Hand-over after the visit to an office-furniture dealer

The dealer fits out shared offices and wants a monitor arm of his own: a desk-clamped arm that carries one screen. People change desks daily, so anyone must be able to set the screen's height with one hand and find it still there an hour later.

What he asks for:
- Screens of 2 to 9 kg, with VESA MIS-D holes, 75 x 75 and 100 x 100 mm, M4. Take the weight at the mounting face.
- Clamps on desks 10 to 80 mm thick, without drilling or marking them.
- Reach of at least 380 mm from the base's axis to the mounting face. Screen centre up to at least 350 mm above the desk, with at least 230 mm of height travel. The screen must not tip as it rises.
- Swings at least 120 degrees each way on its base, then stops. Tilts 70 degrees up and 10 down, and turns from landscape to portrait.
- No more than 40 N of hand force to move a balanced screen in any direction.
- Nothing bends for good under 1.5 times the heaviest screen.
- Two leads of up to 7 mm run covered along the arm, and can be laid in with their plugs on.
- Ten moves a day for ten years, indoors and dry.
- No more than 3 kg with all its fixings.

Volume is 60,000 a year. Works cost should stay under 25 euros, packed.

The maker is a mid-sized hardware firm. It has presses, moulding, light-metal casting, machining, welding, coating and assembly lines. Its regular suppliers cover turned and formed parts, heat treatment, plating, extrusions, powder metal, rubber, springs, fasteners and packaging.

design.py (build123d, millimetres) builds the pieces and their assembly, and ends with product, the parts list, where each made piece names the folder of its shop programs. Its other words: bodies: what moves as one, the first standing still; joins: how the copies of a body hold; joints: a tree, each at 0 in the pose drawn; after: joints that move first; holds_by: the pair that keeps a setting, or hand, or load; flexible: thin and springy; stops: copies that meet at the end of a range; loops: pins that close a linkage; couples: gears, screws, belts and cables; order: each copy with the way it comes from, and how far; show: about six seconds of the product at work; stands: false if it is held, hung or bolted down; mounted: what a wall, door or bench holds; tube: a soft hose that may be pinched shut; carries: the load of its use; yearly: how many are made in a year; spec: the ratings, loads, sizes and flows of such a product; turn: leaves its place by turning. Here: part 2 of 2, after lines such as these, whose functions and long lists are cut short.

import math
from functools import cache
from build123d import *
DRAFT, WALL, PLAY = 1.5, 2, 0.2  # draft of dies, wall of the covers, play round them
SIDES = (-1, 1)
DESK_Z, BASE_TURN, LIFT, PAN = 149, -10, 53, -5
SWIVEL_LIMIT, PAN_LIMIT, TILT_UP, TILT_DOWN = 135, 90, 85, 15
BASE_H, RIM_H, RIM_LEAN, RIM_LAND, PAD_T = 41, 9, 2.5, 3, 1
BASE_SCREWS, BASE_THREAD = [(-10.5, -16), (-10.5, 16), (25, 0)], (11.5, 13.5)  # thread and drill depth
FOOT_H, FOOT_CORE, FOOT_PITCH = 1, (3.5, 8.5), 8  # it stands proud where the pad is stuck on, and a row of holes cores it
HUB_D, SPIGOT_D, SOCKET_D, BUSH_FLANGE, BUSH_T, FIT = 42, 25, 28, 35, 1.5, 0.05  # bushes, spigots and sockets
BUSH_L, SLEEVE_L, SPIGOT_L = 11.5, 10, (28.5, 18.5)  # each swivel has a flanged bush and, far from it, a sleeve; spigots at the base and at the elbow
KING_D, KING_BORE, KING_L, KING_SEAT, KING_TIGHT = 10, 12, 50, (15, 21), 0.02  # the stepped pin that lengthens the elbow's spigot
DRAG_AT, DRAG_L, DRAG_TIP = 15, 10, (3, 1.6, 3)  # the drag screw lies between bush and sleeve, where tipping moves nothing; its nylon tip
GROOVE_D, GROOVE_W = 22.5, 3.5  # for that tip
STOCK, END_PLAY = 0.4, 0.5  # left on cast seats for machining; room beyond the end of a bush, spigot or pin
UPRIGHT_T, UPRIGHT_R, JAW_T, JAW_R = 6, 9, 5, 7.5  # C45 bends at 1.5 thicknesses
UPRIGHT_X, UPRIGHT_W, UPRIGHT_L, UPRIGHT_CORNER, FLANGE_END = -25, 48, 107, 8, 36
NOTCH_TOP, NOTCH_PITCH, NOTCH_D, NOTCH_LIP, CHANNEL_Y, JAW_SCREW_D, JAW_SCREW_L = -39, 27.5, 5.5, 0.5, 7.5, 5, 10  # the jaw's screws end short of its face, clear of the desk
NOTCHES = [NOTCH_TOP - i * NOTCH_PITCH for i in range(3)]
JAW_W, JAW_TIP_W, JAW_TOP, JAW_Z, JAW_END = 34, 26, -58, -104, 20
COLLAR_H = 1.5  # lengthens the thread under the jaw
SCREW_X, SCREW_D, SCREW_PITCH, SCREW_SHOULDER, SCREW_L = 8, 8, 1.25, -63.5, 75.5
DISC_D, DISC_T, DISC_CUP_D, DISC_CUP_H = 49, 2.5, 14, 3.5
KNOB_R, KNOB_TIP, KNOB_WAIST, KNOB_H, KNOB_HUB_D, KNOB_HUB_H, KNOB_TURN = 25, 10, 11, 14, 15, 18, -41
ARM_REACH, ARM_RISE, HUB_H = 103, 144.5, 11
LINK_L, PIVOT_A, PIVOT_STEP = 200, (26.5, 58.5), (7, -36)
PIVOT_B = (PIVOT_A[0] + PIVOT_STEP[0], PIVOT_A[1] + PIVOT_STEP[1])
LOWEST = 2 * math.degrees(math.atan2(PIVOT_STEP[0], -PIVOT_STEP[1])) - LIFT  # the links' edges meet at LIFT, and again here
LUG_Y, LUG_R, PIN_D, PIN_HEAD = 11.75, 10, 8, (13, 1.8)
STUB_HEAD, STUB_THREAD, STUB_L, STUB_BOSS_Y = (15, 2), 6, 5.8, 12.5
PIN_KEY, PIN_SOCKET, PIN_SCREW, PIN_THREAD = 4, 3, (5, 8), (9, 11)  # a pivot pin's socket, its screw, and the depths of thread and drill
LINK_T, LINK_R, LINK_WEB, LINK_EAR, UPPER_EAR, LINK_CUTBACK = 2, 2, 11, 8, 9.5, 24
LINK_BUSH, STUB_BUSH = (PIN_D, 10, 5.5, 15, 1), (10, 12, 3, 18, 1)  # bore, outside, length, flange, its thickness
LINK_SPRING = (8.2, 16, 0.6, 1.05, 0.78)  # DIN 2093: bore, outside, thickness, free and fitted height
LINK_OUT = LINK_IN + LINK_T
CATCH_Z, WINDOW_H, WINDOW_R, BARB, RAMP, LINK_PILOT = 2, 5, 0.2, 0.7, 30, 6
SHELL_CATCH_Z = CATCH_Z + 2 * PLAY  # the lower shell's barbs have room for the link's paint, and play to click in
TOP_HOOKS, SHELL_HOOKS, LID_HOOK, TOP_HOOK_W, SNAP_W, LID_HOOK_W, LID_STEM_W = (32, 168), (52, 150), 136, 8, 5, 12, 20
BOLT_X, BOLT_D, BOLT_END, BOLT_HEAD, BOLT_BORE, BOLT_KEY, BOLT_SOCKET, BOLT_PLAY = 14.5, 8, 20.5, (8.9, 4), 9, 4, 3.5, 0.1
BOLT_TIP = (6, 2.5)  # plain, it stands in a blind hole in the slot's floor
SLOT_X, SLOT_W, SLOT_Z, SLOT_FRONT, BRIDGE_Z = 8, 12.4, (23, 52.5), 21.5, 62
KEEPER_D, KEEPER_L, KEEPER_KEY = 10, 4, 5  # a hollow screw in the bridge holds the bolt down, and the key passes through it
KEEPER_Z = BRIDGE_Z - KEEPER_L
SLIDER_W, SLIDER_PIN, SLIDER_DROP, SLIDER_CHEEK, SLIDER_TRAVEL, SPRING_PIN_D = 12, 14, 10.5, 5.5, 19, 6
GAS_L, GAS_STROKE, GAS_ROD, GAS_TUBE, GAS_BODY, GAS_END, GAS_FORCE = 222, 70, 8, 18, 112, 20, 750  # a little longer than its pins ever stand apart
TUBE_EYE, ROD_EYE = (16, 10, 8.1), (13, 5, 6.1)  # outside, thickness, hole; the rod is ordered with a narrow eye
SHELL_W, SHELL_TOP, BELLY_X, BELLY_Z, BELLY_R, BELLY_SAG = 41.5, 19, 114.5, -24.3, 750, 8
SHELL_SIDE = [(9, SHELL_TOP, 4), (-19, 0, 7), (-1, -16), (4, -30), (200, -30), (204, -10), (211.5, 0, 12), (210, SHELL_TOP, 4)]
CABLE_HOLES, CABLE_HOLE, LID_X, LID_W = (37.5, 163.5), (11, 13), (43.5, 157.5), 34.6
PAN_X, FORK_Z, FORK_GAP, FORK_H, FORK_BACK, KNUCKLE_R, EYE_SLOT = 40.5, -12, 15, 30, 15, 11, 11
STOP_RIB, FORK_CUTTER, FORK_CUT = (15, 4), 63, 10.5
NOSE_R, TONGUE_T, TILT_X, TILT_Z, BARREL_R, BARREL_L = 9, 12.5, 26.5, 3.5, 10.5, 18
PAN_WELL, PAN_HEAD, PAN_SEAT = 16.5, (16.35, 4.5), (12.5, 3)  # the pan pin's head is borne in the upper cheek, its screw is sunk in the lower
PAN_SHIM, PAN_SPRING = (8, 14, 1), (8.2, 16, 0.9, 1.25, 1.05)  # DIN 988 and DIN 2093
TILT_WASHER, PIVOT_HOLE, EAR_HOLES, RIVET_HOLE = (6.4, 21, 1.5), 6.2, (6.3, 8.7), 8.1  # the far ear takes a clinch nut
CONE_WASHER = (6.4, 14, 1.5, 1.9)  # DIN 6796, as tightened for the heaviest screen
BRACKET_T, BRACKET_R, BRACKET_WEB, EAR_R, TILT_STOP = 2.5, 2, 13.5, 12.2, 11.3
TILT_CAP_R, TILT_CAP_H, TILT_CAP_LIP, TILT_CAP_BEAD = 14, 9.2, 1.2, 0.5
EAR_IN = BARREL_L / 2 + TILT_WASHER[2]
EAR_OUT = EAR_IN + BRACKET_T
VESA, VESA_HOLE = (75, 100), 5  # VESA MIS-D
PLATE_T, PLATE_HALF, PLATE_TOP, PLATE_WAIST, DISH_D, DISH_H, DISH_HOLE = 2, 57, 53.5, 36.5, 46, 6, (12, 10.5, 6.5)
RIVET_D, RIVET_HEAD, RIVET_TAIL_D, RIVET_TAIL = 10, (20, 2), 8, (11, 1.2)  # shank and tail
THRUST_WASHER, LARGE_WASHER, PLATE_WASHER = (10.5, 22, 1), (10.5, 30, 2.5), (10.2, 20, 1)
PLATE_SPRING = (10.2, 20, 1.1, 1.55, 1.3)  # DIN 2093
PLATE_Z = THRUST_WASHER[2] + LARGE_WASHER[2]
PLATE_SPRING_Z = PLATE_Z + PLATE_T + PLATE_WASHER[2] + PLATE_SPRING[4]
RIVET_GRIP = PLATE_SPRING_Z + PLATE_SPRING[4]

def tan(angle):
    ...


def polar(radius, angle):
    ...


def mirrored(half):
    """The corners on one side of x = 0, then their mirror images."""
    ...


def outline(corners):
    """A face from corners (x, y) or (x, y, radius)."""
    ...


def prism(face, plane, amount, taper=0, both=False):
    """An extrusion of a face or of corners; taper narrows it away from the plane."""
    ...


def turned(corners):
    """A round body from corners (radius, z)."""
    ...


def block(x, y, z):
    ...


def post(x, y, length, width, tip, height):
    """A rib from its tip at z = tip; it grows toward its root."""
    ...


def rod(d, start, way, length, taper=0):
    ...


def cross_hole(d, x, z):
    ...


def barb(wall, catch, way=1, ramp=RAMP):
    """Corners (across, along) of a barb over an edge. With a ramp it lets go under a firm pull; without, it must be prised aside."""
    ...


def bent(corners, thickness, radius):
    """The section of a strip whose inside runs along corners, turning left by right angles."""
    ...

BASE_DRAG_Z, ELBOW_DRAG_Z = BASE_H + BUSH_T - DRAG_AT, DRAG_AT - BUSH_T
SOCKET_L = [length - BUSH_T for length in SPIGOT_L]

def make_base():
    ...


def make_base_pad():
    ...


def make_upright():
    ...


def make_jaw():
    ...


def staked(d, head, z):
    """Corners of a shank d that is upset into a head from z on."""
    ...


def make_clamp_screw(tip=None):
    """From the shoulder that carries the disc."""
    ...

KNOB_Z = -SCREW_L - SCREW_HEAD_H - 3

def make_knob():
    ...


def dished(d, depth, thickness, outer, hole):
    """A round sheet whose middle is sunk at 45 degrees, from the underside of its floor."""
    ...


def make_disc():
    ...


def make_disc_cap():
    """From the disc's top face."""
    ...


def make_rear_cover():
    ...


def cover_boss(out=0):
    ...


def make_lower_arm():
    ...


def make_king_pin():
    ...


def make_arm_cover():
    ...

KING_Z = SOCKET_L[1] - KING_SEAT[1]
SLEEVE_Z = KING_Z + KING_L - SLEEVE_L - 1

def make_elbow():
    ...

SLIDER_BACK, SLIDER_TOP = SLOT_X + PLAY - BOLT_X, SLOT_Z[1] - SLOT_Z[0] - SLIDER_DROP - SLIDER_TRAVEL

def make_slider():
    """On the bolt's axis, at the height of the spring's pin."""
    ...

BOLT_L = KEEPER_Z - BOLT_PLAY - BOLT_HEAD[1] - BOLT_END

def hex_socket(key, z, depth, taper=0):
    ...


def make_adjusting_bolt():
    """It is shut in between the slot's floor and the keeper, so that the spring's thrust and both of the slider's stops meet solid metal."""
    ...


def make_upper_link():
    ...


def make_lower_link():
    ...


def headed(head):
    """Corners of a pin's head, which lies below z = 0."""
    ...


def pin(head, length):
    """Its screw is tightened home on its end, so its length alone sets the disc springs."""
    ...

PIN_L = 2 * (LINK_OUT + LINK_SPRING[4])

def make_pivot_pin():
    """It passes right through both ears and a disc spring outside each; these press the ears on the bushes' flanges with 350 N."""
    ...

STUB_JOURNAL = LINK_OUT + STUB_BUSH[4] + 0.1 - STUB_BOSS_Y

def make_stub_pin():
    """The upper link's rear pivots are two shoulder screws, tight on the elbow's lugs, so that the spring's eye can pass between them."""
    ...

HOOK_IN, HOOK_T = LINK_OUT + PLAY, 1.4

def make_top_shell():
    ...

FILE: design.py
@cache
def belly(inset):
    """The lower shell's hull: one section, swung about a far axis."""
    deep = SHELL_TOP - BELLY_Z
    half, low = SHELL_W / 2 - deep * tan(0.75), BELLY_Z
    radius = (half ** 2 + BELLY_SAG ** 2) / (2 * BELLY_SAG)
    with BuildPart() as hull:
        with BuildSketch(Plane.YZ.offset(BELLY_X)) as face:
            with Locations((0, low + radius)):
                Circle(radius - inset)
            add(outline(mirrored([(half + 5, low + radius), (half + 5, low + 60)])))
            add(outline(mirrored([(half - inset, low), (half - inset + 55 * tan(0.75), low + 55)])), mode=Mode.INTERSECT)
            fillet(face.vertices().sort_by(Axis.Y)[:2], 4.5 - inset)
        axis = Axis((BELLY_X, 0, BELLY_Z + BELLY_R), (0, 1, 0))
        revolve(face.sketch.rotate(axis, -14), axis, 28)
    return hull.part

def lid_plan(grow):
    (rear, front), half = LID_X, LID_W / 2 + grow
    return [(rear - grow, -half, 5 + grow), (front + grow, -half, 5 + grow), (front + grow, half, 5 + grow), (rear - grow, half, 5 + grow)]


def cable_holes():
    with BuildSketch() as face:
        with Locations([(x, 0) for x in CABLE_HOLES]):
            Ellipse(*CABLE_HOLE)
    return prism(face.sketch, Plane.XY.offset(-LINK_WEB), -20)


LOWER_BARB, LID_BARB, WEB_Z = barb(LINK_OUT, SHELL_CATCH_Z, ramp=0), barb(LINK_OUT, CATCH_Z), -LINK_WEB - LINK_T
BARB_FLANK = [(LID_W / 2 + 0.15, -30), (LID_W / 2 - 0.25, LOWER_BARB[0][1])]


def barb_core(corners, flank):
    """Corners (y, z) of the steel that forms a barb from below."""
    root, tip, _ = corners
    return [*flank, root, tip, (LINK_OUT - 1.8, tip[1]), (LINK_OUT - 2.8, -30)]


def make_lower_shell():
    hook = [*BARB_FLANK, *LOWER_BARB, (LID_W / 2, SHELL_CATCH_Z + 5.5), (SHELL_W / 2, SHELL_CATCH_Z + 8), (SHELL_W / 2, -30)]
    cradle = [(8, -30), (8.3, WEB_Z), (HOOK_IN - 0.1, WEB_Z), (HOOK_IN, -6), (HOOK_IN + 1.5, -3), (SHELL_W / 2, -3), (SHELL_W / 2, -30)]
    with BuildPart() as shell:
        add(belly(0))
        add(belly(WALL), mode=Mode.SUBTRACT)
        add(prism(SHELL_SIDE, Plane.XZ, SHELL_W, both=True), mode=Mode.INTERSECT)
        add(prism(lid_plan(0), Plane.XY.offset(-LINK_WEB), -20), mode=Mode.SUBTRACT)
        for s in SIDES:  # barbs in the link's windows, and ribs that cradle it
            for section, width, top, places in ((hook, SNAP_W - 0.2, SHELL_CATCH_Z + 8, SHELL_HOOKS), (cradle, 1.1, -3, (LINK_CUTBACK + 1.5, LINK_L - LINK_CUTBACK - 1.5))):
                for x in places:
                    add(prism([(s * y, z) for y, z in section], Plane.YZ.offset(x), SNAP_W, both=True) & post(x, 0, width, SHELL_W, top, -40) & belly(WALL / 2))
        add(cable_holes(), mode=Mode.SUBTRACT)
    return shell.part


def lid_windows():
    """The slots through which the mould forms the lid's barbs."""
    return [prism([(s * y, z) for y, z in barb_core(LID_BARB, [(HOOK_IN + 0.35, -30)])], Plane.YZ.offset(LID_HOOK), LID_HOOK_W / 2 + 0.3, both=True) for s in SIDES]


def make_cable_lid():
    end, web = CATCH_Z + 3.5, WEB_Z
    back = [(LID_W / 2 - 0.8, end), (LID_W / 2 - PLAY, -30)]
    hook = [(HOOK_IN, -30), *LID_BARB, (HOOK_IN + 0.3, end), *back]
    stem = [(HOOK_IN - 0.15, -30), (HOOK_IN + 0.2, end), *back]
    with BuildPart() as lid:
        add(belly(0))
        add(belly(WALL), mode=Mode.SUBTRACT)
        add([block((LID_X[0] - 1, LID_X[0] + 8), sorted((s * 12.7, s * 14.3)), (-30, web - 0.45)) & belly(WALL / 2) for s in SIDES])
        add(prism(lid_plan(-PLAY), Plane.XY.offset(-LINK_WEB), -20), mode=Mode.INTERSECT)
        for s in SIDES:  # hooks on stems that span their slots, ribs that brace these and stand on the link's web, and toes under the shell
            for section, width, top in ((hook, LID_HOOK_W - 0.2, end + 0.5), (stem, LID_STEM_W, -2)):
                add(prism([(s * y, z) for y, z in section], Plane.YZ.offset(LID_HOOK), LID_STEM_W, both=True) & post(LID_HOOK, 0, width, SHELL_W, top, -40) & belly(WALL / 2))
            for x in (LID_HOOK + i * (LID_STEM_W / 2 - 1.2) for i in SIDES):
                add(post(x, s * 12, 1.2, 7, web, -15) & belly(WALL / 2))
            add(post(LID_X[0] + 8, s * 10, 1.2, 3, web, -15) & belly(WALL / 2))
            add(block((LID_X[0] - 2.5, LID_X[0] + 2), sorted((s * 12.7, s * 14.3)), (-30, web - 0.45)) & belly(WALL + 0.1))
        add([cable_holes(), *lid_windows()], mode=Mode.SUBTRACT)
    return lid.part


# ---------------------------------------------------------------- head

def knuckle_slot():
    """The hollow that takes the spring's eye."""
    (x, z), far, cores = PIVOT_STEP, -40, []
    for middle, root in ((FORK_Z + 11, 9), (FORK_Z - 11, 11)):  # in the roots of the fork
        cores += [(root, middle + 1.9), (26, middle + 1.3, 1.2), (26, middle - 1.3, 1.2), (root + 0.5, middle - 1.9, 1)]
    side = [(far, 20), (-1, 20), (-1, 8.7), (8.6, 8.5, 7), *cores, (x + 5, z - 6.5, 5), (x - 2, z - 7), (x - 2, z - 20), (far, z - 20)]
    plan = [(x, s * (EYE_SLOT / 2 - x * tan(2))) for x, s in ((-far, -1), (-far, 1), (far, 1), (far, -1))]
    return prism(side, Plane.XZ, HUB_D, both=True) & prism(plan, Plane.XY, 100, both=True)


def fork_gap():
    """As cast; the lower cheek is milled afterwards."""
    low, high, far = FORK_Z - FORK_GAP / 2 + 2 * STOCK, FORK_Z + FORK_GAP / 2 - PLAY, 100
    grow = (far - FORK_BACK) * tan(1)
    return prism([(FORK_BACK, low, 1.5), (far, low - grow), (far, high + grow), (FORK_BACK, high, 1.5)], Plane.XZ, HUB_D, both=True)


@cache
def knuckle_casting():
    (x, z), top, bottom, end = PIVOT_STEP, FORK_Z + FORK_H / 2, FORK_Z - FORK_H / 2, PAN_X + LUG_Y
    grow, (rib_x, rib_r) = LUG_Y * tan(DRAFT), STOP_RIB
    r, low = KNUCKLE_R + grow, LUG_R + grow
    side = [(-18, r, r - 0.1), (6, r, r - 2), (13, top, 8), (end + 1, top), (end + 1, bottom), (x + low, bottom, 6), (x + low, z - low, low - 0.1), (x - low - 1, z - low, low - 0.5), (-2, -22, 12)]
    with BuildPart() as knuckle:
        add(prism(side, Plane.XZ, LUG_Y, DRAFT, both=True))
        fillet(knuckle.faces().filter_by(Axis.Y).edges(), 1.5)
        add(prism([(-20, -LUG_Y), (end, -LUG_Y, LUG_Y - 0.1), (end, LUG_Y, LUG_Y - 0.1), (-20, LUG_Y)], Plane.XY, 60, both=True), mode=Mode.INTERSECT)
        rib = prism([(FORK_BACK - 1, -rib_r - 0.3), (PAN_X - rib_x + rib_r, -rib_r, rib_r - 0.1), (PAN_X - rib_x + rib_r, rib_r, rib_r - 0.1), (FORK_BACK - 1, rib_r + 0.3)], Plane.XY, 60, both=True)
        add(fork_gap() - rib, mode=Mode.SUBTRACT)
        add(knuckle_slot(), mode=Mode.SUBTRACT)
    return knuckle.part


FORK_CUTTER_X, PAN_SEAT_Z = PAN_X - FORK_CUT + FORK_CUTTER / 2, FORK_Z - FORK_H / 2 + PAN_SEAT[1]


def make_knuckle():
    with BuildPart() as knuckle:
        add(knuckle_casting())
        for cut in [rod(FORK_CUTTER, (FORK_CUTTER_X, 0, FORK_Z - FORK_GAP / 2), (0, 0, 1), FORK_GAP / 2), rod(PAN_WELL, (PAN_X, 0, FORK_Z), (0, 0, 1), FORK_H),
                    rod(PIN_D, (PAN_X, 0, FORK_Z), (0, 0, -1), FORK_H), rod(PAN_SEAT[0], (PAN_X, 0, PAN_SEAT_Z), (0, 0, -1), FORK_H), cross_hole(LINK_BUSH[1], 0, 0), cross_hole(LINK_BUSH[1], *PIVOT_STEP)]:
            add(cut, mode=Mode.SUBTRACT)
    return knuckle.part


TONGUE_Z = FORK_Z - FORK_GAP / 2 + LINK_BUSH[4]
PAN_SHIM_Z = TONGUE_Z + TONGUE_T + LINK_BUSH[4]
PAN_SPRING_Z = PAN_SHIM_Z + PAN_SHIM[2] + PAN_SPRING[4]
PAN_PIN_L = PAN_SPRING_Z + PAN_SPRING[4] - PAN_SEAT_Z


def make_pan_pin():
    """Both cheeks bear it. Two disc springs under its head press the swivel link on the lower cheek with 790 N."""
    return pin(PAN_HEAD, PAN_PIN_L)


@cache
def swivel_link_casting():
    """From the pan axis at the height of the tilt axis. The shoulders stop the pan, the barrel's noses the tilt."""
    bottom, half = TONGUE_Z - FORK_Z - TILT_Z, BARREL_L / 2
    top = bottom + TONGUE_T
    flank = math.degrees(math.acos((NOSE_R + STOP_RIB[1]) / STOP_RIB[0])) + 90 - PAN_LIMIT
    grow = -bottom * tan(1) / 2
    plan = [(-(NOSE_R + grow) / math.sin(math.radians(flank)), 0, NOSE_R + grow), (4.5, -(NOSE_R + grow) / math.cos(math.radians(flank)) - 4.5 * tan(flank), 1.5), (13, -half + 0.3, 4), (TILT_X, -half + 0.3)]
    plan += [(x, -y, *r) for x, y, *r in reversed(plan[1:])]
    up, down = (Vector(BRACKET_WEB - 2, side * TILT_STOP).rotate(Axis.Z, angle) + (TILT_X, 0) for side, angle in ((1, TILT_UP), (-1, -TILT_DOWN)))
    with BuildPart() as part:
        add(prism(plan, Plane.XY, top, 1))
        add(prism(plan, Plane.XY, bottom, 1))
        with BuildSketch(mode=Mode.PRIVATE) as barrel:
            with Locations((TILT_X, 0)):
                Circle(BARREL_R)
            with Locations(up, down):
                Circle(2)
            Polygon(*map(Vector, [up + polar(2, 175), (up.X - 3, 0), (TILT_X, 0), Vector(TILT_X, 0) + polar(BARREL_R - 0.1, TILT_UP + 25), up + polar(2, 35)]), align=None)
            Polygon(*map(Vector, [down + polar(2, -5), (TILT_X + BARREL_R - 0.1, 0), (TILT_X, 0), (TILT_X - 2, 1 - BARREL_R), down + polar(2, -115)]), align=None)
        add(prism(barrel.sketch, Plane.XZ, half, both=True))
        add(rod(LINK_BUSH[1] - STOCK, (0, 0, bottom), (0, 0, 1), TONGUE_T, DRAFT), mode=Mode.SUBTRACT)
        add([rod(5.6, (TILT_X, s * half, 0), (0, -s, 0), half, DRAFT) for s in SIDES], mode=Mode.SUBTRACT)
        pocket = [(8, -7, 1.2), (12, -3.8, 3), (15.5, -3.8, 1.5), (15.5, 3.8, 1.5), (12, 3.8, 3), (8, 7, 1.2)]  # cored
        add(prism(pocket, Plane.XY.offset(bottom), TONGUE_T - 4.5, 3), mode=Mode.SUBTRACT)
        for x, z in (polar(7, angle) for angle in (140, 215, 305)):
            add([rod(4.2, (TILT_X + x, s * half, z), (0, -s, 0), half - 1.5, 3) for s in SIDES], mode=Mode.SUBTRACT)
    return part.part


def make_swivel_link():
    with BuildPart() as part:
        add(swivel_link_casting())
        Cylinder(LINK_BUSH[1] / 2, 40, mode=Mode.SUBTRACT)
        add(cross_hole(PIVOT_HOLE, TILT_X, 0), mode=Mode.SUBTRACT)
    return part.part


def ear(front, r=EAR_R, *corner):
    return [(front, -r, *corner), (front, r, *corner), (-r, r, r - 0.1), (-r, -r, r - 0.1)]

def make_tilt_bracket():
    """From the tilt axis."""
    with BuildPart() as bracket:
        add(prism(bent([(-20, -EAR_IN), (BRACKET_WEB, -EAR_IN), (BRACKET_WEB, EAR_IN), (-20, EAR_IN)], BRACKET_T, BRACKET_R), Plane.XY, EAR_R, both=True))
        add(prism(ear(20), Plane.XZ, HUB_D, both=True), mode=Mode.INTERSECT)
        add([rod(d, (0, 0, 0), way, 20) for d, way in zip((*EAR_HOLES, RIVET_HOLE), ((0, -1, 0), (0, 1, 0), (1, 0, 0)))], mode=Mode.SUBTRACT)
    return bracket.part

def make_tilt_cap():
    """From the ear's face. Its skirt snaps over the ear's rim, and its socket stands round the bolt's head or the nut."""
    front, low, wall = BRACKET_WEB + BRACKET_T - 0.3, -BRACKET_T - TILT_CAP_LIP, 1.8
    def cup(inset, start):
        with BuildPart() as part:
            add(prism(ear(front - inset, TILT_CAP_R - inset - (start - low) * tan(1), 3.5 - inset), Plane.XY.offset(start), TILT_CAP_H - inset - start, 1))
            fillet(part.faces().sort_by(Axis.Z)[-1].edges(), 3.2 - inset)
        return part.part
    with BuildPart() as cap:
        add(cup(0, low))
        add(cup(wall, 0) & prism(ear(20, EAR_R - 0.6), Plane.XY, TILT_CAP_H, 1), mode=Mode.SUBTRACT)
        add(prism(ear(20), Plane.XY, -BRACKET_T), mode=Mode.SUBTRACT)  # skirt, bead and socket
        add(prism(ear(20, EAR_R - 0.1), Plane.XY.offset(low), TILT_CAP_LIP, math.degrees(math.atan2(TILT_CAP_BEAD - 0.1, TILT_CAP_LIP))), mode=Mode.SUBTRACT)
        add(block((BRACKET_WEB - BRACKET_R - 3, 20), (-EAR_R, EAR_R), (low, 0)), mode=Mode.SUBTRACT)
        add(rod(14.6, (0, 0, 2.2), (0, 0, 1), TILT_CAP_H - 3, -1))
        add(rod(12, (0, 0, 0), (0, 0, 1), TILT_CAP_H - wall, 1), mode=Mode.SUBTRACT)
    return cap.part


def plate_outline():
    """Four lobes between four arcs; the upper lobes are cut lower and slotted, to hang the screen on."""
    a, top, pattern, r, bay = PLATE_HALF, PLATE_TOP, VESA[1] / 2, VESA_HOLE / 2, 42
    dip = PLATE_WAIST - bay * (math.sqrt(2) - 1)  # the corner that a bay's arc rounds, between flanks of 45 degrees
    return mirrored([(0, -dip, bay), (a - dip, -a, 8), (a, -a, 8), (a, dip - a, 8), (dip, 0, bay), (a, a - dip, 8), (a, top, 2), (pattern + r, top, 1),
                     (pattern + r, pattern - r, r - 0.05), (pattern - r, pattern - r, r - 0.05), (pattern - r, top, 1), (top - dip, top, 8), (0, dip, bay)])


def plate_holes():
    inner, outer = (v / 2 for v in VESA)
    return [(s * inner, t * inner) for s in SIDES for t in SIDES] + [(s * outer, -outer) for s in SIDES]


def make_vesa_plate():
    """From the back of its dish, facing +z."""
    with BuildPart() as plate:
        add(dished(DISH_D, DISH_H, PLATE_T, 4 * PLATE_HALF, RIVET_D + PLAY))
        add(prism(plate_outline(), Plane.XY, 20, both=True), mode=Mode.INTERSECT)
        with Locations(plate_holes()):
            Cylinder(VESA_HOLE / 2, 40, mode=Mode.SUBTRACT)
        with Locations(DISH_HOLE[:2]):
            Cylinder(DISH_HOLE[2] / 2, 40, mode=Mode.SUBTRACT)
    return plate.part


RIVET_SHANK = [(RIVET_D / 2, 0), (RIVET_D / 2, RIVET_GRIP), (RIVET_TAIL_D / 2, RIVET_GRIP)]


def make_plate_rivet(tip=None):
    """It is spun tight on the bracket. The length of its shoulder sets the two disc springs to 1150 N, which hold the plate with about 4 Nm."""
    return turned([*headed(RIVET_HEAD), *RIVET_SHANK, *(tip or staked(RIVET_TAIL_D, RIVET_TAIL, RIVET_GRIP + BRACKET_T))])


# ---------------------------------------------------------------- bought parts

def screw(d, length, head, socket=None):
    """head: its corners (radius, z), from the shank to the axis; socket: key, top and depth."""
    with BuildPart() as part:
        add(turned([(0, -length), (0.4 * d, -length), (d / 2, 0.1 * d - length), *head]))
        if socket:
            add(hex_socket(*socket), mode=Mode.SUBTRACT)
    return part.part


def make_base_screw():
    return screw(6, 16, [(3, -3.72), (6.72, 0), (0, 0)], (4, 0, 2.6))


def make_tilt_bolt():
    return screw(6, 35, [(3, 0), (5.25, 0), (5.25, 0.5), (3.8, 2.8, 3), (2.4, 3.3), (0, 3.3)], (4, 3.3, 2))


def make_flange_screw(d, length):
    """ISO 7380-2, M5."""
    return screw(d, length, [(d / 2, 0), (5.9, 0), (5.9, 1, 0.3), (4.6, 1), (3.4, 2.4, 2), (2, 2.75), (0, 2.75)], (3, 2.75, 2.1))


def make_drag_screw():
    """From its tip's end."""
    tip, out, long = DRAG_TIP
    return turned([(0, long), (tip / 2, long), (tip / 2, out), (2.4, out), (3, out + 0.6), (3, DRAG_L - 0.6), (2.4, DRAG_L), (0, DRAG_L)]) - hex_socket(3, DRAG_L, 3.5)


def make_drag_tip():
    tip, _, long = DRAG_TIP
    return turned([(0, 0), (tip / 2, 0, 0.25), (tip / 2, long), (0, long)])


def make_keeper():
    r = KEEPER_D / 2
    return turned([(0, 0), (r - 0.5, 0), (r, 0.5), (r, KEEPER_L - 0.5), (r - 0.5, KEEPER_L), (0, KEEPER_L)]) - hex_socket(KEEPER_KEY, KEEPER_L, KEEPER_L)


def make_cover_screw():
    return screw(4, 10, [(2, 0), (4, 0), (4, 3.1, 1.7), (0, 3.1)]) - [block((-2, 2), (-0.5, 0.5), (1.4, 4)), block((-0.5, 0.5), (-2, 2), (1.4, 4))]


def make_clinch_nut():
    return turned([(3, -0.9), (EAR_HOLES[1] / 2, -0.9), (EAR_HOLES[1] / 2, 0), (5.5, 0), (5.5, 4), (3, 4)])


def make_washer(bore, outside, thickness):
    return turned([(bore / 2, 0), (outside / 2, 0), (outside / 2, thickness), (bore / 2, thickness)])


def make_disc_spring(bore, outside, thickness, *heights):
    """As fitted, from its outer rim."""
    height = heights[-1]
    corners = [(outside / 2, 0), (outside / 2, thickness), (bore / 2, height), (bore / 2, height - thickness)]
    return turned([(*c, 0.12 * thickness) for c in corners])


def make_bush(bore, outside, length, flange, t):
    """From the flange's underside."""
    return turned([(bore / 2, t), (flange / 2, t), (flange / 2, 0), (outside / 2, 0), (outside / 2, t - length + 0.8 * t), (outside / 2 - 0.4 * t, t - length), (bore / 2, t - length)])


def make_dowel(d, length):
    r = d / 2
    return turned([(0, 0), (r - 0.6, 0), (r, 0.6), (r, length - 0.6), (r - 0.6, length), (0, length)])


def gas_eye(outside, thickness, hole, neck):
    with BuildPart() as eye:
        add(rod(outside, (0, -thickness / 2, 0), (0, 1, 0), thickness))
        add(block((0, GAS_END), (-thickness / 2, thickness / 2), (-neck / 2, neck / 2)))
        add(cross_hole(hole, 0, 0), mode=Mode.SUBTRACT)
    return eye.part


def make_gas_tube():
    r, end = GAS_TUBE / 2, GAS_END + GAS_BODY
    return gas_eye(*TUBE_EYE, 10) + Plane.YZ * turned([(0, GAS_END - 1), (r, GAS_END - 1, 2), (r, end, 1.8), (GAS_ROD / 2 + 0.1, end), (GAS_ROD / 2 + 0.1, GAS_END + 6), (0, GAS_END + 6)])


def make_gas_rod():
    return gas_eye(*ROD_EYE, GAS_ROD - 2) + rod(GAS_ROD, (GAS_END - 3, 0, 0), (1, 0, 0), GAS_L - 2 * GAS_END - 5 - GAS_STROKE)


# ---------------------------------------------------------------- assembly

def facing(point, way):
    return Plane(point, x_dir=(0, 0, 1) if way[0] else (1, 0, 0), z_dir=way).location


BASE = Location((0, 0, DESK_Z), (0, 0, BASE_TURN))
CLAMP_SCREW = BASE * Location((SCREW_X, 0, SCREW_SHOULDER), (0, 0, KNOB_TURN))
ARM = Location((0, 0, DESK_Z + BASE_H + BUSH_T))
ELBOW = ARM * Location((ARM_REACH, 0, ARM_RISE + BUSH_T))
UPPER, LOWER = (ELBOW * Location((x, 0, z), (0, -LIFT, 0)) for x, z in (PIVOT_A, PIVOT_B))
KNUCKLE = Location((UPPER * Pos(LINK_L, 0, 0)).position)
SLIDER = ELBOW * Location((BOLT_X, 0, SLOT_Z[0] + SLIDER_DROP))  # set for the heaviest screen
EYE = (SLIDER * Pos(SLIDER_PIN, 0, 0)).position
GAS_LINE = KNUCKLE.position - EYE
GAS_ANGLE = math.degrees(math.atan2(GAS_LINE.Z, GAS_LINE.X))
SWIVEL = KNUCKLE * Location((PAN_X, 0, FORK_Z + TILT_Z), (0, 0, PAN))
TILT = SWIVEL * Pos(TILT_X, 0, 0)
SPIN = TILT * Plane.YZ.offset(BRACKET_WEB + BRACKET_T).location
PAN_AXIS = KNUCKLE * Pos(PAN_X, 0, 0)
DRAGS = [place * facing((-GROOVE_D / 2, 0, z), (-1, 0, 0)) for place, z in ((BASE, BASE_DRAG_Z), (ELBOW, ELBOW_DRAG_Z))]
PINS = [LOWER, LOWER * Pos(LINK_L, 0, 0), UPPER * Pos(LINK_L, 0, 0)]

if __name__ == "__main__":
    drag_screw, drag_tip, base_screw, jaw_screw = make_drag_screw(), make_drag_tip(), make_base_screw(), make_flange_screw(JAW_SCREW_D, JAW_SCREW_L)
    link_bush, pivot_pin, stub_pin, tilt_cap = make_bush(*LINK_BUSH), make_pivot_pin(), make_stub_pin(), make_tilt_cap()
    link_spring, pan_spring, plate_spring = (make_disc_spring(*sizes) for sizes in (LINK_SPRING, PAN_SPRING, PLATE_SPRING))
    swivel_bush, stub_bush = make_bush(SPIGOT_D, SOCKET_D, BUSH_L, BUSH_FLANGE, BUSH_T), make_bush(*STUB_BUSH)
    tilt_washer, pivot_screw = make_washer(*TILT_WASHER), make_flange_screw(*PIN_SCREW)
    assembly = Compound(children=[
        BASE * make_base(),  # Base-1
        BASE * Pos(0, 0, -FOOT_H - PAD_T) * make_base_pad(),  # Base pad-1
        BASE * make_upright(),  # Upright-1
        *[BASE * facing((x, y, 0), (0, 0, -1)) * base_screw for x, y in BASE_SCREWS],  # Base screw
        BASE * make_jaw(),  # Jaw-1
        *[BASE * facing((UPRIGHT_X - UPRIGHT_T, 0, z), (-1, 0, 0)) * jaw_screw for z in NOTCHES[1:]],  # Jaw screw
        CLAMP_SCREW * make_clamp_screw(),  # Clamp screw-1
        CLAMP_SCREW * make_knob(),  # Knob-1
        CLAMP_SCREW * make_disc(),  # Disc-1
        CLAMP_SCREW * Pos(0, 0, DISC_CUP_H + DISC_T) * make_disc_cap(),  # Disc cap-1
        BASE * make_rear_cover(),  # Rear cover-1
        *[place * swivel_bush for place in (BASE * Pos(0, 0, BASE_H), ELBOW * Rot(180, 0, 0))],  # Swivel bush
        BASE * Pos(0, 0, BASE_H - SOCKET_L[0]) * make_washer(SPIGOT_D, SOCKET_D, SLEEVE_L),  # Base sleeve-1
        ELBOW * Pos(0, 0, SLEEVE_Z) * make_washer(KING_D, KING_BORE, SLEEVE_L),  # Elbow sleeve-1
        ELBOW * Pos(0, 0, KING_Z) * make_king_pin(),  # King pin-1
        *[place * drag_screw for place in DRAGS],  # Drag screw
        *[place * drag_tip for place in DRAGS],  # Drag tip
        ARM * make_lower_arm(),  # Lower arm-1
        ARM * make_arm_cover(),  # Arm cover-1
        ARM * facing(cover_boss(WALL), (1, 0, 0)) * make_cover_screw(),  # Cover screw-1
        ELBOW * make_elbow(),  # Elbow-1
        ELBOW * Pos(BOLT_X, 0, BOLT_END + BOLT_L) * make_adjusting_bolt(),  # Adjusting bolt-1
        ELBOW * Pos(BOLT_X, 0, KEEPER_Z) * make_keeper(),  # Keeper-1
        SLIDER * make_slider(),  # Slider-1
        SLIDER * facing((SLIDER_PIN, -SLIDER_W / 2, 0), (0, 1, 0)) * make_dowel(SPRING_PIN_D, SLIDER_W),  # Spring pin-1
        Location(EYE, (0, -GAS_ANGLE, 0)) * make_gas_rod(),  # Gas spring rod-1
        KNUCKLE * Rot(0, 180 - GAS_ANGLE, 0) * make_gas_tube(),  # Gas spring tube-1
        UPPER * Rot(180, 0, 0) * make_upper_link(),  # Upper link-1
        LOWER * make_lower_link(),  # Lower link-1
        *[UPPER * facing((0, s * LINK_OUT, 0), (0, s, 0)) * stub_bush for s in SIDES],  # Stub bush
        *[UPPER * facing((0, s * (STUB_BOSS_Y + STUB_JOURNAL), 0), (0, -s, 0)) * stub_pin for s in SIDES],  # Stub pin
        *[place * facing((0, s * LUG_Y, 0), (0, s, 0)) * link_bush for place in PINS for s in SIDES],  # Link bush
        *[place * facing((0, s * LINK_OUT, 0), (0, s, 0)) * link_spring for place in PINS for s in SIDES],  # Link disc spring
        *[place * facing((0, -PIN_L / 2, 0), (0, 1, 0)) * pivot_pin for place in PINS],  # Pivot pin
        *[place * facing((0, PIN_L / 2, 0), (0, 1, 0)) * pivot_screw for place in PINS],  # Pivot screw
        UPPER * make_top_shell(),  # Top shell-1
        LOWER * make_lower_shell(),  # Lower shell-1
        LOWER * make_cable_lid(),  # Cable lid-1
        KNUCKLE * make_knuckle(),  # Knuckle-1
        *[PAN_AXIS * facing((0, 0, TONGUE_Z + (1 + s) * TONGUE_T / 2), (0, 0, s)) * link_bush for s in SIDES],  # Pan bush
        PAN_AXIS * Pos(0, 0, PAN_SHIM_Z) * make_washer(*PAN_SHIM),  # Pan shim-1
        *[PAN_AXIS * facing((0, 0, PAN_SPRING_Z), (0, 0, s)) * pan_spring for s in SIDES],  # Pan disc spring
        PAN_AXIS * facing((0, 0, PAN_SEAT_Z + PAN_PIN_L), (0, 0, -1)) * make_pan_pin(),  # Pan pin-1
        PAN_AXIS * facing((0, 0, PAN_SEAT_Z), (0, 0, -1)) * pivot_screw,  # Pivot screw-4
        SWIVEL * make_swivel_link(),  # Swivel link-1
        *[TILT * facing((0, s * BARREL_L / 2, 0), (0, s, 0)) * tilt_washer for s in SIDES],  # Tilt washer
        TILT * make_tilt_bracket(),  # Tilt bracket-1
        TILT * facing((0, -EAR_OUT, 0), (0, -1, 0)) * make_disc_spring(*CONE_WASHER),  # Cone washer-1
        TILT * facing((0, -EAR_OUT - CONE_WASHER[3], 0), (0, -1, 0)) * make_tilt_bolt(),  # Tilt bolt-1
        TILT * facing((0, EAR_OUT, 0), (0, 1, 0)) * make_clinch_nut(),  # Clinch nut-1
        *[TILT * facing((0, s * EAR_OUT, 0), (0, s, 0)) * tilt_cap for s in SIDES],  # Tilt cap
        SPIN * make_washer(*THRUST_WASHER),  # Thrust washer-1
        SPIN * Pos(0, 0, THRUST_WASHER[2]) * make_washer(*LARGE_WASHER),  # Large washer-1
        SPIN * Pos(0, 0, PLATE_Z) * make_vesa_plate(),  # VESA plate-1
        SPIN * Pos(0, 0, PLATE_Z + PLATE_T) * make_washer(*PLATE_WASHER),  # Plate washer-1
        *[SPIN * facing((0, 0, PLATE_SPRING_Z), (0, 0, s)) * plate_spring for s in SIDES],  # Plate disc spring
        SPIN * Location((0, 0, RIVET_GRIP), (180, 0, 0)) * make_plate_rivet(),  # Plate rivet-1
    ])


def at(place, x=0, y=0, z=0):
    return list((place * Pos(x, y, z)).position)


def way(place, x, y, z):
    return list((place * Pos(x, y, z)).position - place.position)


def copies(name, *numbers):
    return [f"{name}-{n}" for n in numbers]


def made(name, material, finish, **more):
    return {name: {"folder": name.lower().replace(" ", "_"), "material": material, "finish": finish, **more}}


def thread(male, start, end, d=SCREW_D, pitch=SCREW_PITCH):
    return [{"male": male, "d": d, "pitch": pitch, "from": start, "to": end}]


def pinning(n):
    return [{"put": [f"Link disc spring-{2 * n - 1}"], "from": LEFT, "travel": 10}, {"put": [f"Pivot pin-{n}"], "from": LEFT, "travel": 40},
            {"put": [f"Link disc spring-{2 * n}"], "from": Y, "travel": 10}, {"put": [f"Pivot screw-{n}"], "from": Y, "travel": 15}]


def flange_screw(d, length):
    return {"bought": f"flanged button head socket screw ISO 7380-2 M{d} x {length}, class 10.9", "material": "steel, 10.9", "finish": "zinc steel", "grams": 2.5,
            "threads": thread(True, [0, 0, 0], [0, 0, -length], d, 0.8)}


X, Y, Z, BACK, LEFT, BELOW = [1, 0, 0], [0, 1, 0], [0, 0, 1], [-1, 0, 0], [0, -1, 0], [0, 0, -1]
GAS_SPRING = f"gas spring with eyes 8/18, stroke {GAS_STROKE}, length {GAS_L}, {GAS_FORCE} N, narrow rod eye"
DRAG_SCREW = f"set screw with nylon tip M6 x {DRAG_L}, socket 3"  # ordered with a locking patch on its thread
FIBRE = {"material": "phenolic laminate", "finish": "black plastic", "grams": 0.5}
BUSH = {"material": "filled pa6 with solid lubricant", "finish": "dark grey plastic"}
LINED = {"material": "mild steel strip with sintered bronze and PTFE lining", "finish": "tin-plated steel"}
DISC_SPRING = {"material": "spring steel 51CrV4", "finish": "blackened steel"}
SCREW_UP = (JAW_Z - JAW_T - COLLAR_H - (SCREW_SHOULDER + KNOB_Z + KNOB_HUB_H)) / SCREW_PITCH * 360
SCREW_DOWN = (JAW_Z - SCREW_SHOULDER) / SCREW_PITCH * 360
GAS_OUT = GAS_L - GAS_LINE.length
PLATE_STACK = ["Thrust washer-1", "Large washer-1", "VESA plate-1", "Plate washer-1", *copies("Plate disc spring", 1, 2), "Plate rivet-1"]

product = {
    "name": "Gas-spring monitor arm",
    "yearly": 60000,
    "pieces": {
        **made("Base", "aluminium A380", "black paint"),

        **made("Base pad", "rubber EPDM", "black rubber"),
        **made("Upright", "steel C45", "zinc steel"),
        **made("Jaw", "steel C45", "zinc steel", threads=thread(False, [SCREW_X, 0, JAW_Z], [SCREW_X, 0, JAW_Z - JAW_T - COLLAR_H])),
        **made("Clamp screw", "cold-heading steel C10C", "zinc steel", set=True, threads=thread(True, [0, 0, 0], [0, 0, 2 - SCREW_L])),
        **made("Knob", "PA6-GF30", "black plastic"),
        **made("Disc", "steel C45", "zinc steel"),
        **made("Disc cap", "TPE", "black plastic"),
        **made("Rear cover", "ABS", "black plastic"),
        **made("Lower arm", "aluminium A380", "black paint"),
        **made("King pin", "bolt steel 23MnB4", "steel"),
        **made("Arm cover", "ABS", "black plastic"),
        **made("Elbow", "aluminium A380", "black paint"),

        **made("Adjusting bolt", "bolt steel 23MnB4", "zinc steel", threads=thread(True, [0, 0, BOLT_TIP[1] - BOLT_L], [0, 0, -SCREW_PITCH])),
        **made("Slider", "sintered steel", "blackened steel", threads=thread(False, [0, 0, SLIDER_TOP], [0, 0, -SLIDER_DROP])),
        **made("Upper link", "structural steel S355", "black paint"),
        **made("Lower link", "structural steel S355", "black paint"),
        **made("Stub pin", "cold-heading steel C10C", "zinc steel", threads=thread(True, [0, 0, STUB_JOURNAL + STUB_L], [0, 0, STUB_JOURNAL + 1], STUB_THREAD, 1)),
        **made("Pivot pin", "cold-heading steel C10C", "zinc steel", threads=thread(False, [0, 0, PIN_L], [0, 0, PIN_L - PIN_THREAD[0]], PIN_SCREW[0], 0.8)),
        **made("Top shell", "ABS", "black plastic"),
        **made("Lower shell", "ABS", "black plastic"),
        **made("Cable lid", "ABS", "black plastic"),
        **made("Knuckle", "aluminium A380", "black paint"),
        **made("Pan pin", "cold-heading steel C10C", "blackened steel", threads=thread(False, [0, 0, PAN_PIN_L], [0, 0, PAN_PIN_L - PIN_THREAD[0]], PIN_SCREW[0], 0.8)),
        **made("Swivel link", "aluminium A380", "black paint"),
        **made("Tilt bracket", "structural steel S355", "black paint"),
        **made("Tilt cap", "TPE", "black plastic"),
        **made("VESA plate", "structural steel S355", "dark grey paint"),
        **made("Plate rivet", "cold-heading steel C10C", "zinc steel", set=True),
        "Base screw": {"bought": "ISO10642 M6x16"},
        "Jaw screw": flange_screw(JAW_SCREW_D, JAW_SCREW_L),
        "Drag screw": {"bought": DRAG_SCREW, "material": "steel, 45H", "finish": "black steel", "grams": 1.2, "threads": thread(True, [0, 0, DRAG_TIP[1]], [0, 0, DRAG_L], 6, 1)},
        "Drag tip": {"bought": DRAG_SCREW, "material": "pa66", "finish": "white nylon", "grams": 0.02},
        "Pivot screw": flange_screw(*PIN_SCREW),  # ordered with a locking patch on its thread
        "Cover screw": {"bought": "ISO7045 M4x10"},
        "Tilt bolt": {"bought": "ISO7380 M6x35"},  # ordered with a locking patch on its thread
        "Clinch nut": {"bought": "CLINCH M6"},
        "Spring pin": {"bought": "ISO2338 6x12"},
        "Keeper": {"bought": "hollow lock screw M10 x 1 x 4, hexagon 5 through, with locking patch", "material": "steel, 45H", "finish": "black steel", "grams": 1.6,
                   "threads": thread(True, [0, 0, 0], [0, 0, KEEPER_L], KEEPER_D, 1)},
        "Pan shim": {"bought": "shim ring 8 x 14 x 1, steel, DIN 988", "material": "steel strip, cold rolled", "finish": "steel", "grams": 0.8},
        "Plate washer": {"bought": "hardened washer 10.2 x 20 x 1", "material": "spring steel", "finish": "zinc steel", "grams": 1.8},
        "Large washer": {"bought": "large or penny washer ISO7093 M10, 30 x 2.5, zinc steel", "material": "mild steel S235", "finish": "zinc steel", "grams": 12},
        "Cone washer": {"bought": "conical spring washer DIN 6796, 6.4 x 14 x 1.5", "material": "spring steel", "finish": "blackened steel", "grams": 1.4},
        "Tilt washer": {"bought": "fibre friction washer 6.4 x 21 x 1.5", **FIBRE},
        "Thrust washer": {"bought": "fibre friction washer 10.5 x 22 x 1", **FIBRE},
        "Swivel bush": {"bought": "flanged plain bush 25 x 28 x 11.5, flange 35, plastic", **BUSH, "grams": 2.9},
        "Base sleeve": {"bought": "plain sleeve bush 25 x 28 x 10, plastic", **BUSH, "grams": 1.8},
        "Elbow sleeve": {"bought": "plain sleeve bush 10 x 12 x 10, plastic", **BUSH, "grams": 0.5},
        "Stub bush": {"bought": "flanged composite hinge bush 10 x 12 x 3, flange 18", **LINED, "grams": 1.8},
        "Pan bush": {"bought": "flanged composite bush 8 x 10 x 5.5, flange 15", **LINED, "grams": 1.9},
        "Link bush": {"bought": "flanged plain bush 8 x 10 x 5.5, flange 15, plastic", **BUSH, "grams": 0.4},
        "Link disc spring": {"bought": "disc spring DIN 2093 B, 16 x 8.2 x 0.6, 410 N", **DISC_SPRING, "grams": 0.7, "flexible": True},
        "Pan disc spring": {"bought": "disc spring DIN 2093 A, 16 x 8.2 x 0.9, 1010 N", **DISC_SPRING, "grams": 1},
        "Plate disc spring": {"bought": "disc spring DIN 2093 A, 20 x 10.2 x 1.1, 1520 N", **DISC_SPRING, "grams": 2},
        "Gas spring tube": {"bought": GAS_SPRING, "material": "mild steel S235", "finish": "black paint", "grams": 92},
        "Gas spring rod": {"bought": GAS_SPRING, "material": "steel C35", "finish": "chrome", "grams": 58},
    },
    "bodies": {
        "base": ["Base-1"],
        "clamp screw": ["Clamp screw-1", "Knob-1"],
        "disc": ["Disc-1", "Disc cap-1"],
        "lower arm": ["Lower arm-1", "King pin-1", "Arm cover-1", "Cover screw-1"],
        "elbow": ["Elbow-1", "Swivel bush-2", "Elbow sleeve-1", "Drag screw-2", "Drag tip-2", "Keeper-1", *copies("Stub pin", 1, 2), *copies("Link bush", 1, 2)],
        "bolt": ["Adjusting bolt-1"],
        "slider": ["Slider-1", "Spring pin-1"],
        "rod": ["Gas spring rod-1"],
        "tube": ["Gas spring tube-1"],
        "upper link": ["Upper link-1", "Top shell-1", "Pivot pin-3", "Pivot screw-3", *copies("Stub bush", 1, 2), *copies("Link disc spring", 5, 6)],
        "lower link": ["Lower link-1", "Lower shell-1", "Cable lid-1", *copies("Pivot pin", 1, 2), *copies("Pivot screw", 1, 2), *copies("Link disc spring", 1, 2, 3, 4)],
        "knuckle": ["Knuckle-1", "Pan pin-1", "Pivot screw-4", "Pan shim-1", *copies("Pan disc spring", 1, 2), *copies("Link bush", 3, 4, 5, 6)],
        "swivel link": ["Swivel link-1", *copies("Pan bush", 1, 2)],
        "bracket": ["Tilt bracket-1", "Tilt bolt-1", "Cone washer-1", "Clinch nut-1", *copies("Tilt cap", 1, 2), *copies("Tilt washer", 1, 2),
                    "Plate rivet-1", "Thrust washer-1", "Plate washer-1", *copies("Plate disc spring", 1, 2)],
        "plate": ["VESA plate-1", "Large washer-1"],
    },
    "joins": [
        ["Base pad-1", "Base-1", "glue"], ["Rear cover-1", "Upright-1", "snap"], ["Knob-1", "Clamp screw-1", "overmould"], ["Disc cap-1", "Disc-1", "snap"],
        ["Swivel bush-1", "Base-1", "press"], ["Base sleeve-1", "Base-1", "press"], ["King pin-1", "Lower arm-1", "press"],
        ["Spring pin-1", "Slider-1", "press"], ["Clinch nut-1", "Tilt bracket-1", "press"],
        *[[copy, "Elbow-1", "press"] for copy in ("Swivel bush-2", "Elbow sleeve-1", *copies("Link bush", 1, 2))],
        *[[copy, "Upper link-1", "press"] for copy in copies("Stub bush", 1, 2)],
        *[[copy, "Swivel link-1", "press"] for copy in copies("Pan bush", 1, 2)],
        *[[copy, "Knuckle-1", "press"] for copy in copies("Link bush", 3, 4, 5, 6)],
        ["Top shell-1", "Upper link-1", "snap"], ["Lower shell-1", "Lower link-1", "snap"], ["Cable lid-1", "Lower link-1", "snap"],
        *[[copy, "Tilt bracket-1", "snap"] for copy in copies("Tilt cap", 1, 2)], ["Plate rivet-1", "Tilt bracket-1", "stake"],
    ],
    "joints": [
        {"name": "clamp", "type": "screw", "on": "base", "moves": "clamp screw", "at": at(CLAMP_SCREW), "axis": Z, "pitch": SCREW_PITCH, "range": [SCREW_DOWN, SCREW_UP]},
        {"name": "disc", "type": "hinge", "on": "clamp screw", "moves": "disc", "at": at(CLAMP_SCREW), "axis": Z},  # it also rocks in its play
        {"name": "swivel", "type": "hinge", "on": "base", "moves": "lower arm", "at": at(ARM), "axis": Z,
         "range": [BASE_TURN - SWIVEL_LIMIT, BASE_TURN + SWIVEL_LIMIT], "holds_by": ["Drag tip-1", "Lower arm-1"]},
        {"name": "elbow", "type": "hinge", "on": "lower arm", "moves": "elbow", "at": at(ELBOW), "axis": Z, "holds_by": ["Drag tip-2", "Lower arm-1"]},
        {"name": "lift", "type": "hinge", "on": "elbow", "moves": "lower link", "at": at(LOWER), "axis": LEFT, "range": [LOWEST - LIFT, 0], "holds_by": ["Link bush-2", "Lower link-1"]},
        {"name": "upper link", "type": "hinge", "on": "elbow", "moves": "upper link", "at": at(UPPER), "axis": LEFT},
        {"name": "knuckle", "type": "hinge", "on": "lower link", "moves": "knuckle", "at": at(PINS[1]), "axis": LEFT},
        {"name": "balance", "type": "hinge", "on": "elbow", "moves": "bolt", "at": at(SLIDER), "axis": BELOW, "range": [0, SLIDER_TRAVEL / SCREW_PITCH * 360], "after": {"lift": -LIFT}},
        {"name": "slider", "type": "slide", "on": "elbow", "moves": "slider", "at": at(SLIDER), "axis": Z, "range": [0, SLIDER_TRAVEL], "after": {"lift": -LIFT}},
        {"name": "spring eye", "type": "hinge", "on": "slider", "moves": "rod", "at": list(EYE), "axis": LEFT},
        {"name": "spring stroke", "type": "slide", "on": "rod", "moves": "tube", "at": at(KNUCKLE), "axis": list(GAS_LINE.normalized()), "range": [GAS_OUT - GAS_STROKE, GAS_OUT]},
        {"name": "pan", "type": "hinge", "on": "knuckle", "moves": "swivel link", "at": at(SWIVEL), "axis": Z, "range": [-PAN_LIMIT - PAN, PAN_LIMIT - PAN], "holds_by": ["Pan bush-1", "Knuckle-1"]},
        {"name": "tilt", "type": "hinge", "on": "swivel link", "moves": "bracket", "at": at(TILT), "axis": way(TILT, 0, -1, 0), "range": [-TILT_DOWN, TILT_UP], "holds_by": ["Tilt washer-1", "Swivel link-1"]},
        {"name": "rotate", "type": "hinge", "on": "bracket", "moves": "plate", "at": at(SPIN), "axis": way(SPIN, 0, 0, 1), "holds_by": ["Thrust washer-1", "Large washer-1"]},
    ],
    "loops": [{"between": ["upper link", "knuckle"], "at": at(KNUCKLE), "axis": Y}, {"between": ["tube", "upper link"], "at": at(KNUCKLE), "axis": Y}],
    "couples": [{"follows": "slider", "drive": "balance", "ratio": SCREW_PITCH / 360, "between": ["Slider-1", "Adjusting bolt-1"]}],
    "stops": [
        {"joint": "clamp", "at": SCREW_DOWN, "between": ["Disc-1", "Jaw-1"]}, {"joint": "clamp", "at": SCREW_UP, "between": ["Knob-1", "Jaw-1"]},
        *[{"joint": "swivel", "at": BASE_TURN + s * SWIVEL_LIMIT, "between": ["Lower arm-1", "Base-1"]} for s in SIDES],
        *[{"joint": "lift", "at": angle, "between": ["Upper link-1", "Lower link-1"]} for angle in (LOWEST - LIFT, 0)],
        *[{"joint": "slider", "at": end, "between": ["Slider-1", "Elbow-1"]} for end in (0, SLIDER_TRAVEL)],
        *[{"joint": "pan", "at": s * PAN_LIMIT - PAN, "between": ["Swivel link-1", "Knuckle-1"]} for s in SIDES],
        *[{"joint": "tilt", "at": angle, "between": ["Tilt bracket-1", "Swivel link-1"]} for angle in (-TILT_DOWN, TILT_UP)],
    ],
    "order": [
        {"put": ["Base-1"]},
        {"put": ["Upright-1"], "from": BELOW, "travel": 20},
        {"put": copies("Base screw", 1, 2, 3), "from": BELOW, "travel": 20},
        {"put": ["Base pad-1"], "from": BELOW, "travel": 10},
        {"group": "jaw", "steps": [
            {"put": ["Clamp screw-1"]}, {"put": ["Knob-1"], "from": BELOW, "travel": 20},
            {"put": ["Jaw-1"], "from": Z, "travel": 55},
            {"put": ["Disc-1"], "from": Z, "travel": 15},
            {"put": ["Disc cap-1"], "from": Z, "travel": 15}]},
        {"put": ["@jaw"], "from": way(BASE, 1, 0, 0), "travel": 40},
        {"put": copies("Jaw screw", 1, 2), "from": way(BASE, -1, 0, 0), "travel": 15},
        {"put": ["Rear cover-1"], "from": way(BASE, -1, 0, 0), "travel": 20},
        {"put": ["Base sleeve-1"], "from": Z, "travel": 35}, {"put": ["Swivel bush-1"], "from": Z, "travel": 25},
        {"group": "arm", "steps": [{"put": ["Lower arm-1"]}, {"put": ["King pin-1"], "from": Z, "travel": 30}]},
        {"put": ["@arm"], "from": Z, "travel": 40},
        {"put": ["Drag screw-1", "Drag tip-1"], "from": way(BASE, -1, 0, 0), "travel": 25},
        {"put": ["Arm cover-1"], "turn": {"at": at(ARM, HUB_D / 2, 0, HUB_H), "axis": Y, "angle": 8}, "path": [[0.6, 0, 4], [30, 0, 0]]},
        {"put": ["Cover screw-1"], "from": X, "travel": 25},
        {"group": "upper arm", "steps": [
            {"put": ["Elbow-1"]},
            {"put": ["Elbow sleeve-1"], "from": BELOW, "travel": 50}, {"put": ["Swivel bush-2"], "from": BELOW, "travel": 25},
            {"put": ["Link bush-1"], "from": LEFT, "travel": 10}, {"put": ["Link bush-2"], "from": Y, "travel": 10},
            {"group": "spring", "steps": [
                {"put": ["Gas spring rod-1", "Gas spring tube-1"]},
                {"put": ["Slider-1"], "from": BACK, "travel": 20},
                {"put": ["Spring pin-1"], "from": LEFT, "travel": 15}]},
            {"put": ["@spring"], "from": X, "travel": 40},
            {"put": ["Adjusting bolt-1"], "from": Z, "travel": 50},  # turned through the slider
            {"put": ["Keeper-1"], "from": Z, "travel": 15},
            {"group": "knuckle", "steps": [
                {"put": ["Knuckle-1"]},
                {"put": copies("Link bush", 3, 5), "from": LEFT, "travel": 10}, {"put": copies("Link bush", 4, 6), "from": Y, "travel": 10}]},
            {"put": ["@knuckle"], "from": X, "travel": 30},
            {"group": "link", "steps": [{"put": ["Upper link-1"]}, {"put": ["Stub bush-1"], "from": LEFT, "travel": 10}, {"put": ["Stub bush-2"], "from": Y, "travel": 10}]},
            {"put": ["@link"], "from": Z, "travel": 60},
            {"put": ["Stub pin-1"], "from": LEFT, "travel": 15}, {"put": ["Stub pin-2"], "from": Y, "travel": 15},
            *pinning(3),
            {"put": ["Lower link-1"], "from": way(LOWER, 0, 0, -1), "travel": 40},
            *pinning(1), *pinning(2),
            {"put": ["Lower shell-1"], "from": way(LOWER, 0, 0, -1), "travel": 45},
            {"put": ["Cable lid-1"], "turn": {"at": at(LOWER, LID_X[0], 0, -18.5), "axis": Y, "angle": 14}, "from": way(LOWER, 0.9, 0, -0.4), "travel": 20},
            {"put": ["Top shell-1"], "from": way(UPPER, 0, 0, 1), "travel": 45}]},
        {"put": ["@upper arm"], "from": Z, "travel": 55},
        {"put": ["Drag screw-2", "Drag tip-2"], "from": BACK, "travel": 15},
        {"group": "head", "steps": [
            {"put": ["Tilt bracket-1"]},
            {"put": ["Clinch nut-1"], "from": way(TILT, 0, 1, 0), "travel": 10},
            *[{"put": [copy], "from": way(SPIN, 0, 0, 1), "travel": 20} for copy in PLATE_STACK],
            {"group": "swivel", "steps": [{"put": ["Swivel link-1"]}, {"put": ["Pan bush-1"], "from": BELOW, "travel": 10}, {"put": ["Pan bush-2"], "from": Z, "travel": 10}]},
            {"put": ["@swivel"], "from": way(TILT, -1, 0, 0), "travel": 30},
            {"put": copies("Tilt washer", 1, 2), "from": Z, "travel": 30},
            {"put": ["Cone washer-1"], "from": way(TILT, 0, -1, 0), "travel": 10},
            {"put": ["Tilt bolt-1"], "from": way(TILT, 0, -1, 0), "travel": 40},
            {"put": ["Tilt cap-1"], "from": way(TILT, 0, -1, 0), "travel": 15}, {"put": ["Tilt cap-2"], "from": way(TILT, 0, 1, 0), "travel": 15}]},
        {"put": ["@head"], "from": X, "travel": 30},
        *[{"put": [copy], "from": Z, "travel": 35} for copy in ("Pan shim-1", *copies("Pan disc spring", 1, 2), "Pan pin-1")],
        {"put": ["Pivot screw-4"], "from": BELOW, "travel": 15},
    ],
    "show": [
        {"move": {"clamp": 1440}, "seconds": 0.8},
        {"move": {"lift": -65}, "seconds": 1.5},
        {"move": {"swivel": 35, "elbow": -65, "pan": 30}, "seconds": 1.2},
        {"move": {"tilt": 30, "rotate": 90}, "seconds": 1.2},
        {"move": {"lift": 0, "swivel": 0, "elbow": 0, "pan": 0, "tilt": 0, "rotate": 0}, "seconds": 1.5},
    ],
    "carries": [{"on": ["VESA plate-1"], "newtons": 88}],
    "stands": False,
    "mounted": ["Base pad-1", "Disc cap-1"],
    "spec": {"grams": 2660, "mates": [["VESA plate-1", "VESA 75"], ["VESA plate-1", "VESA 100"]]},
}
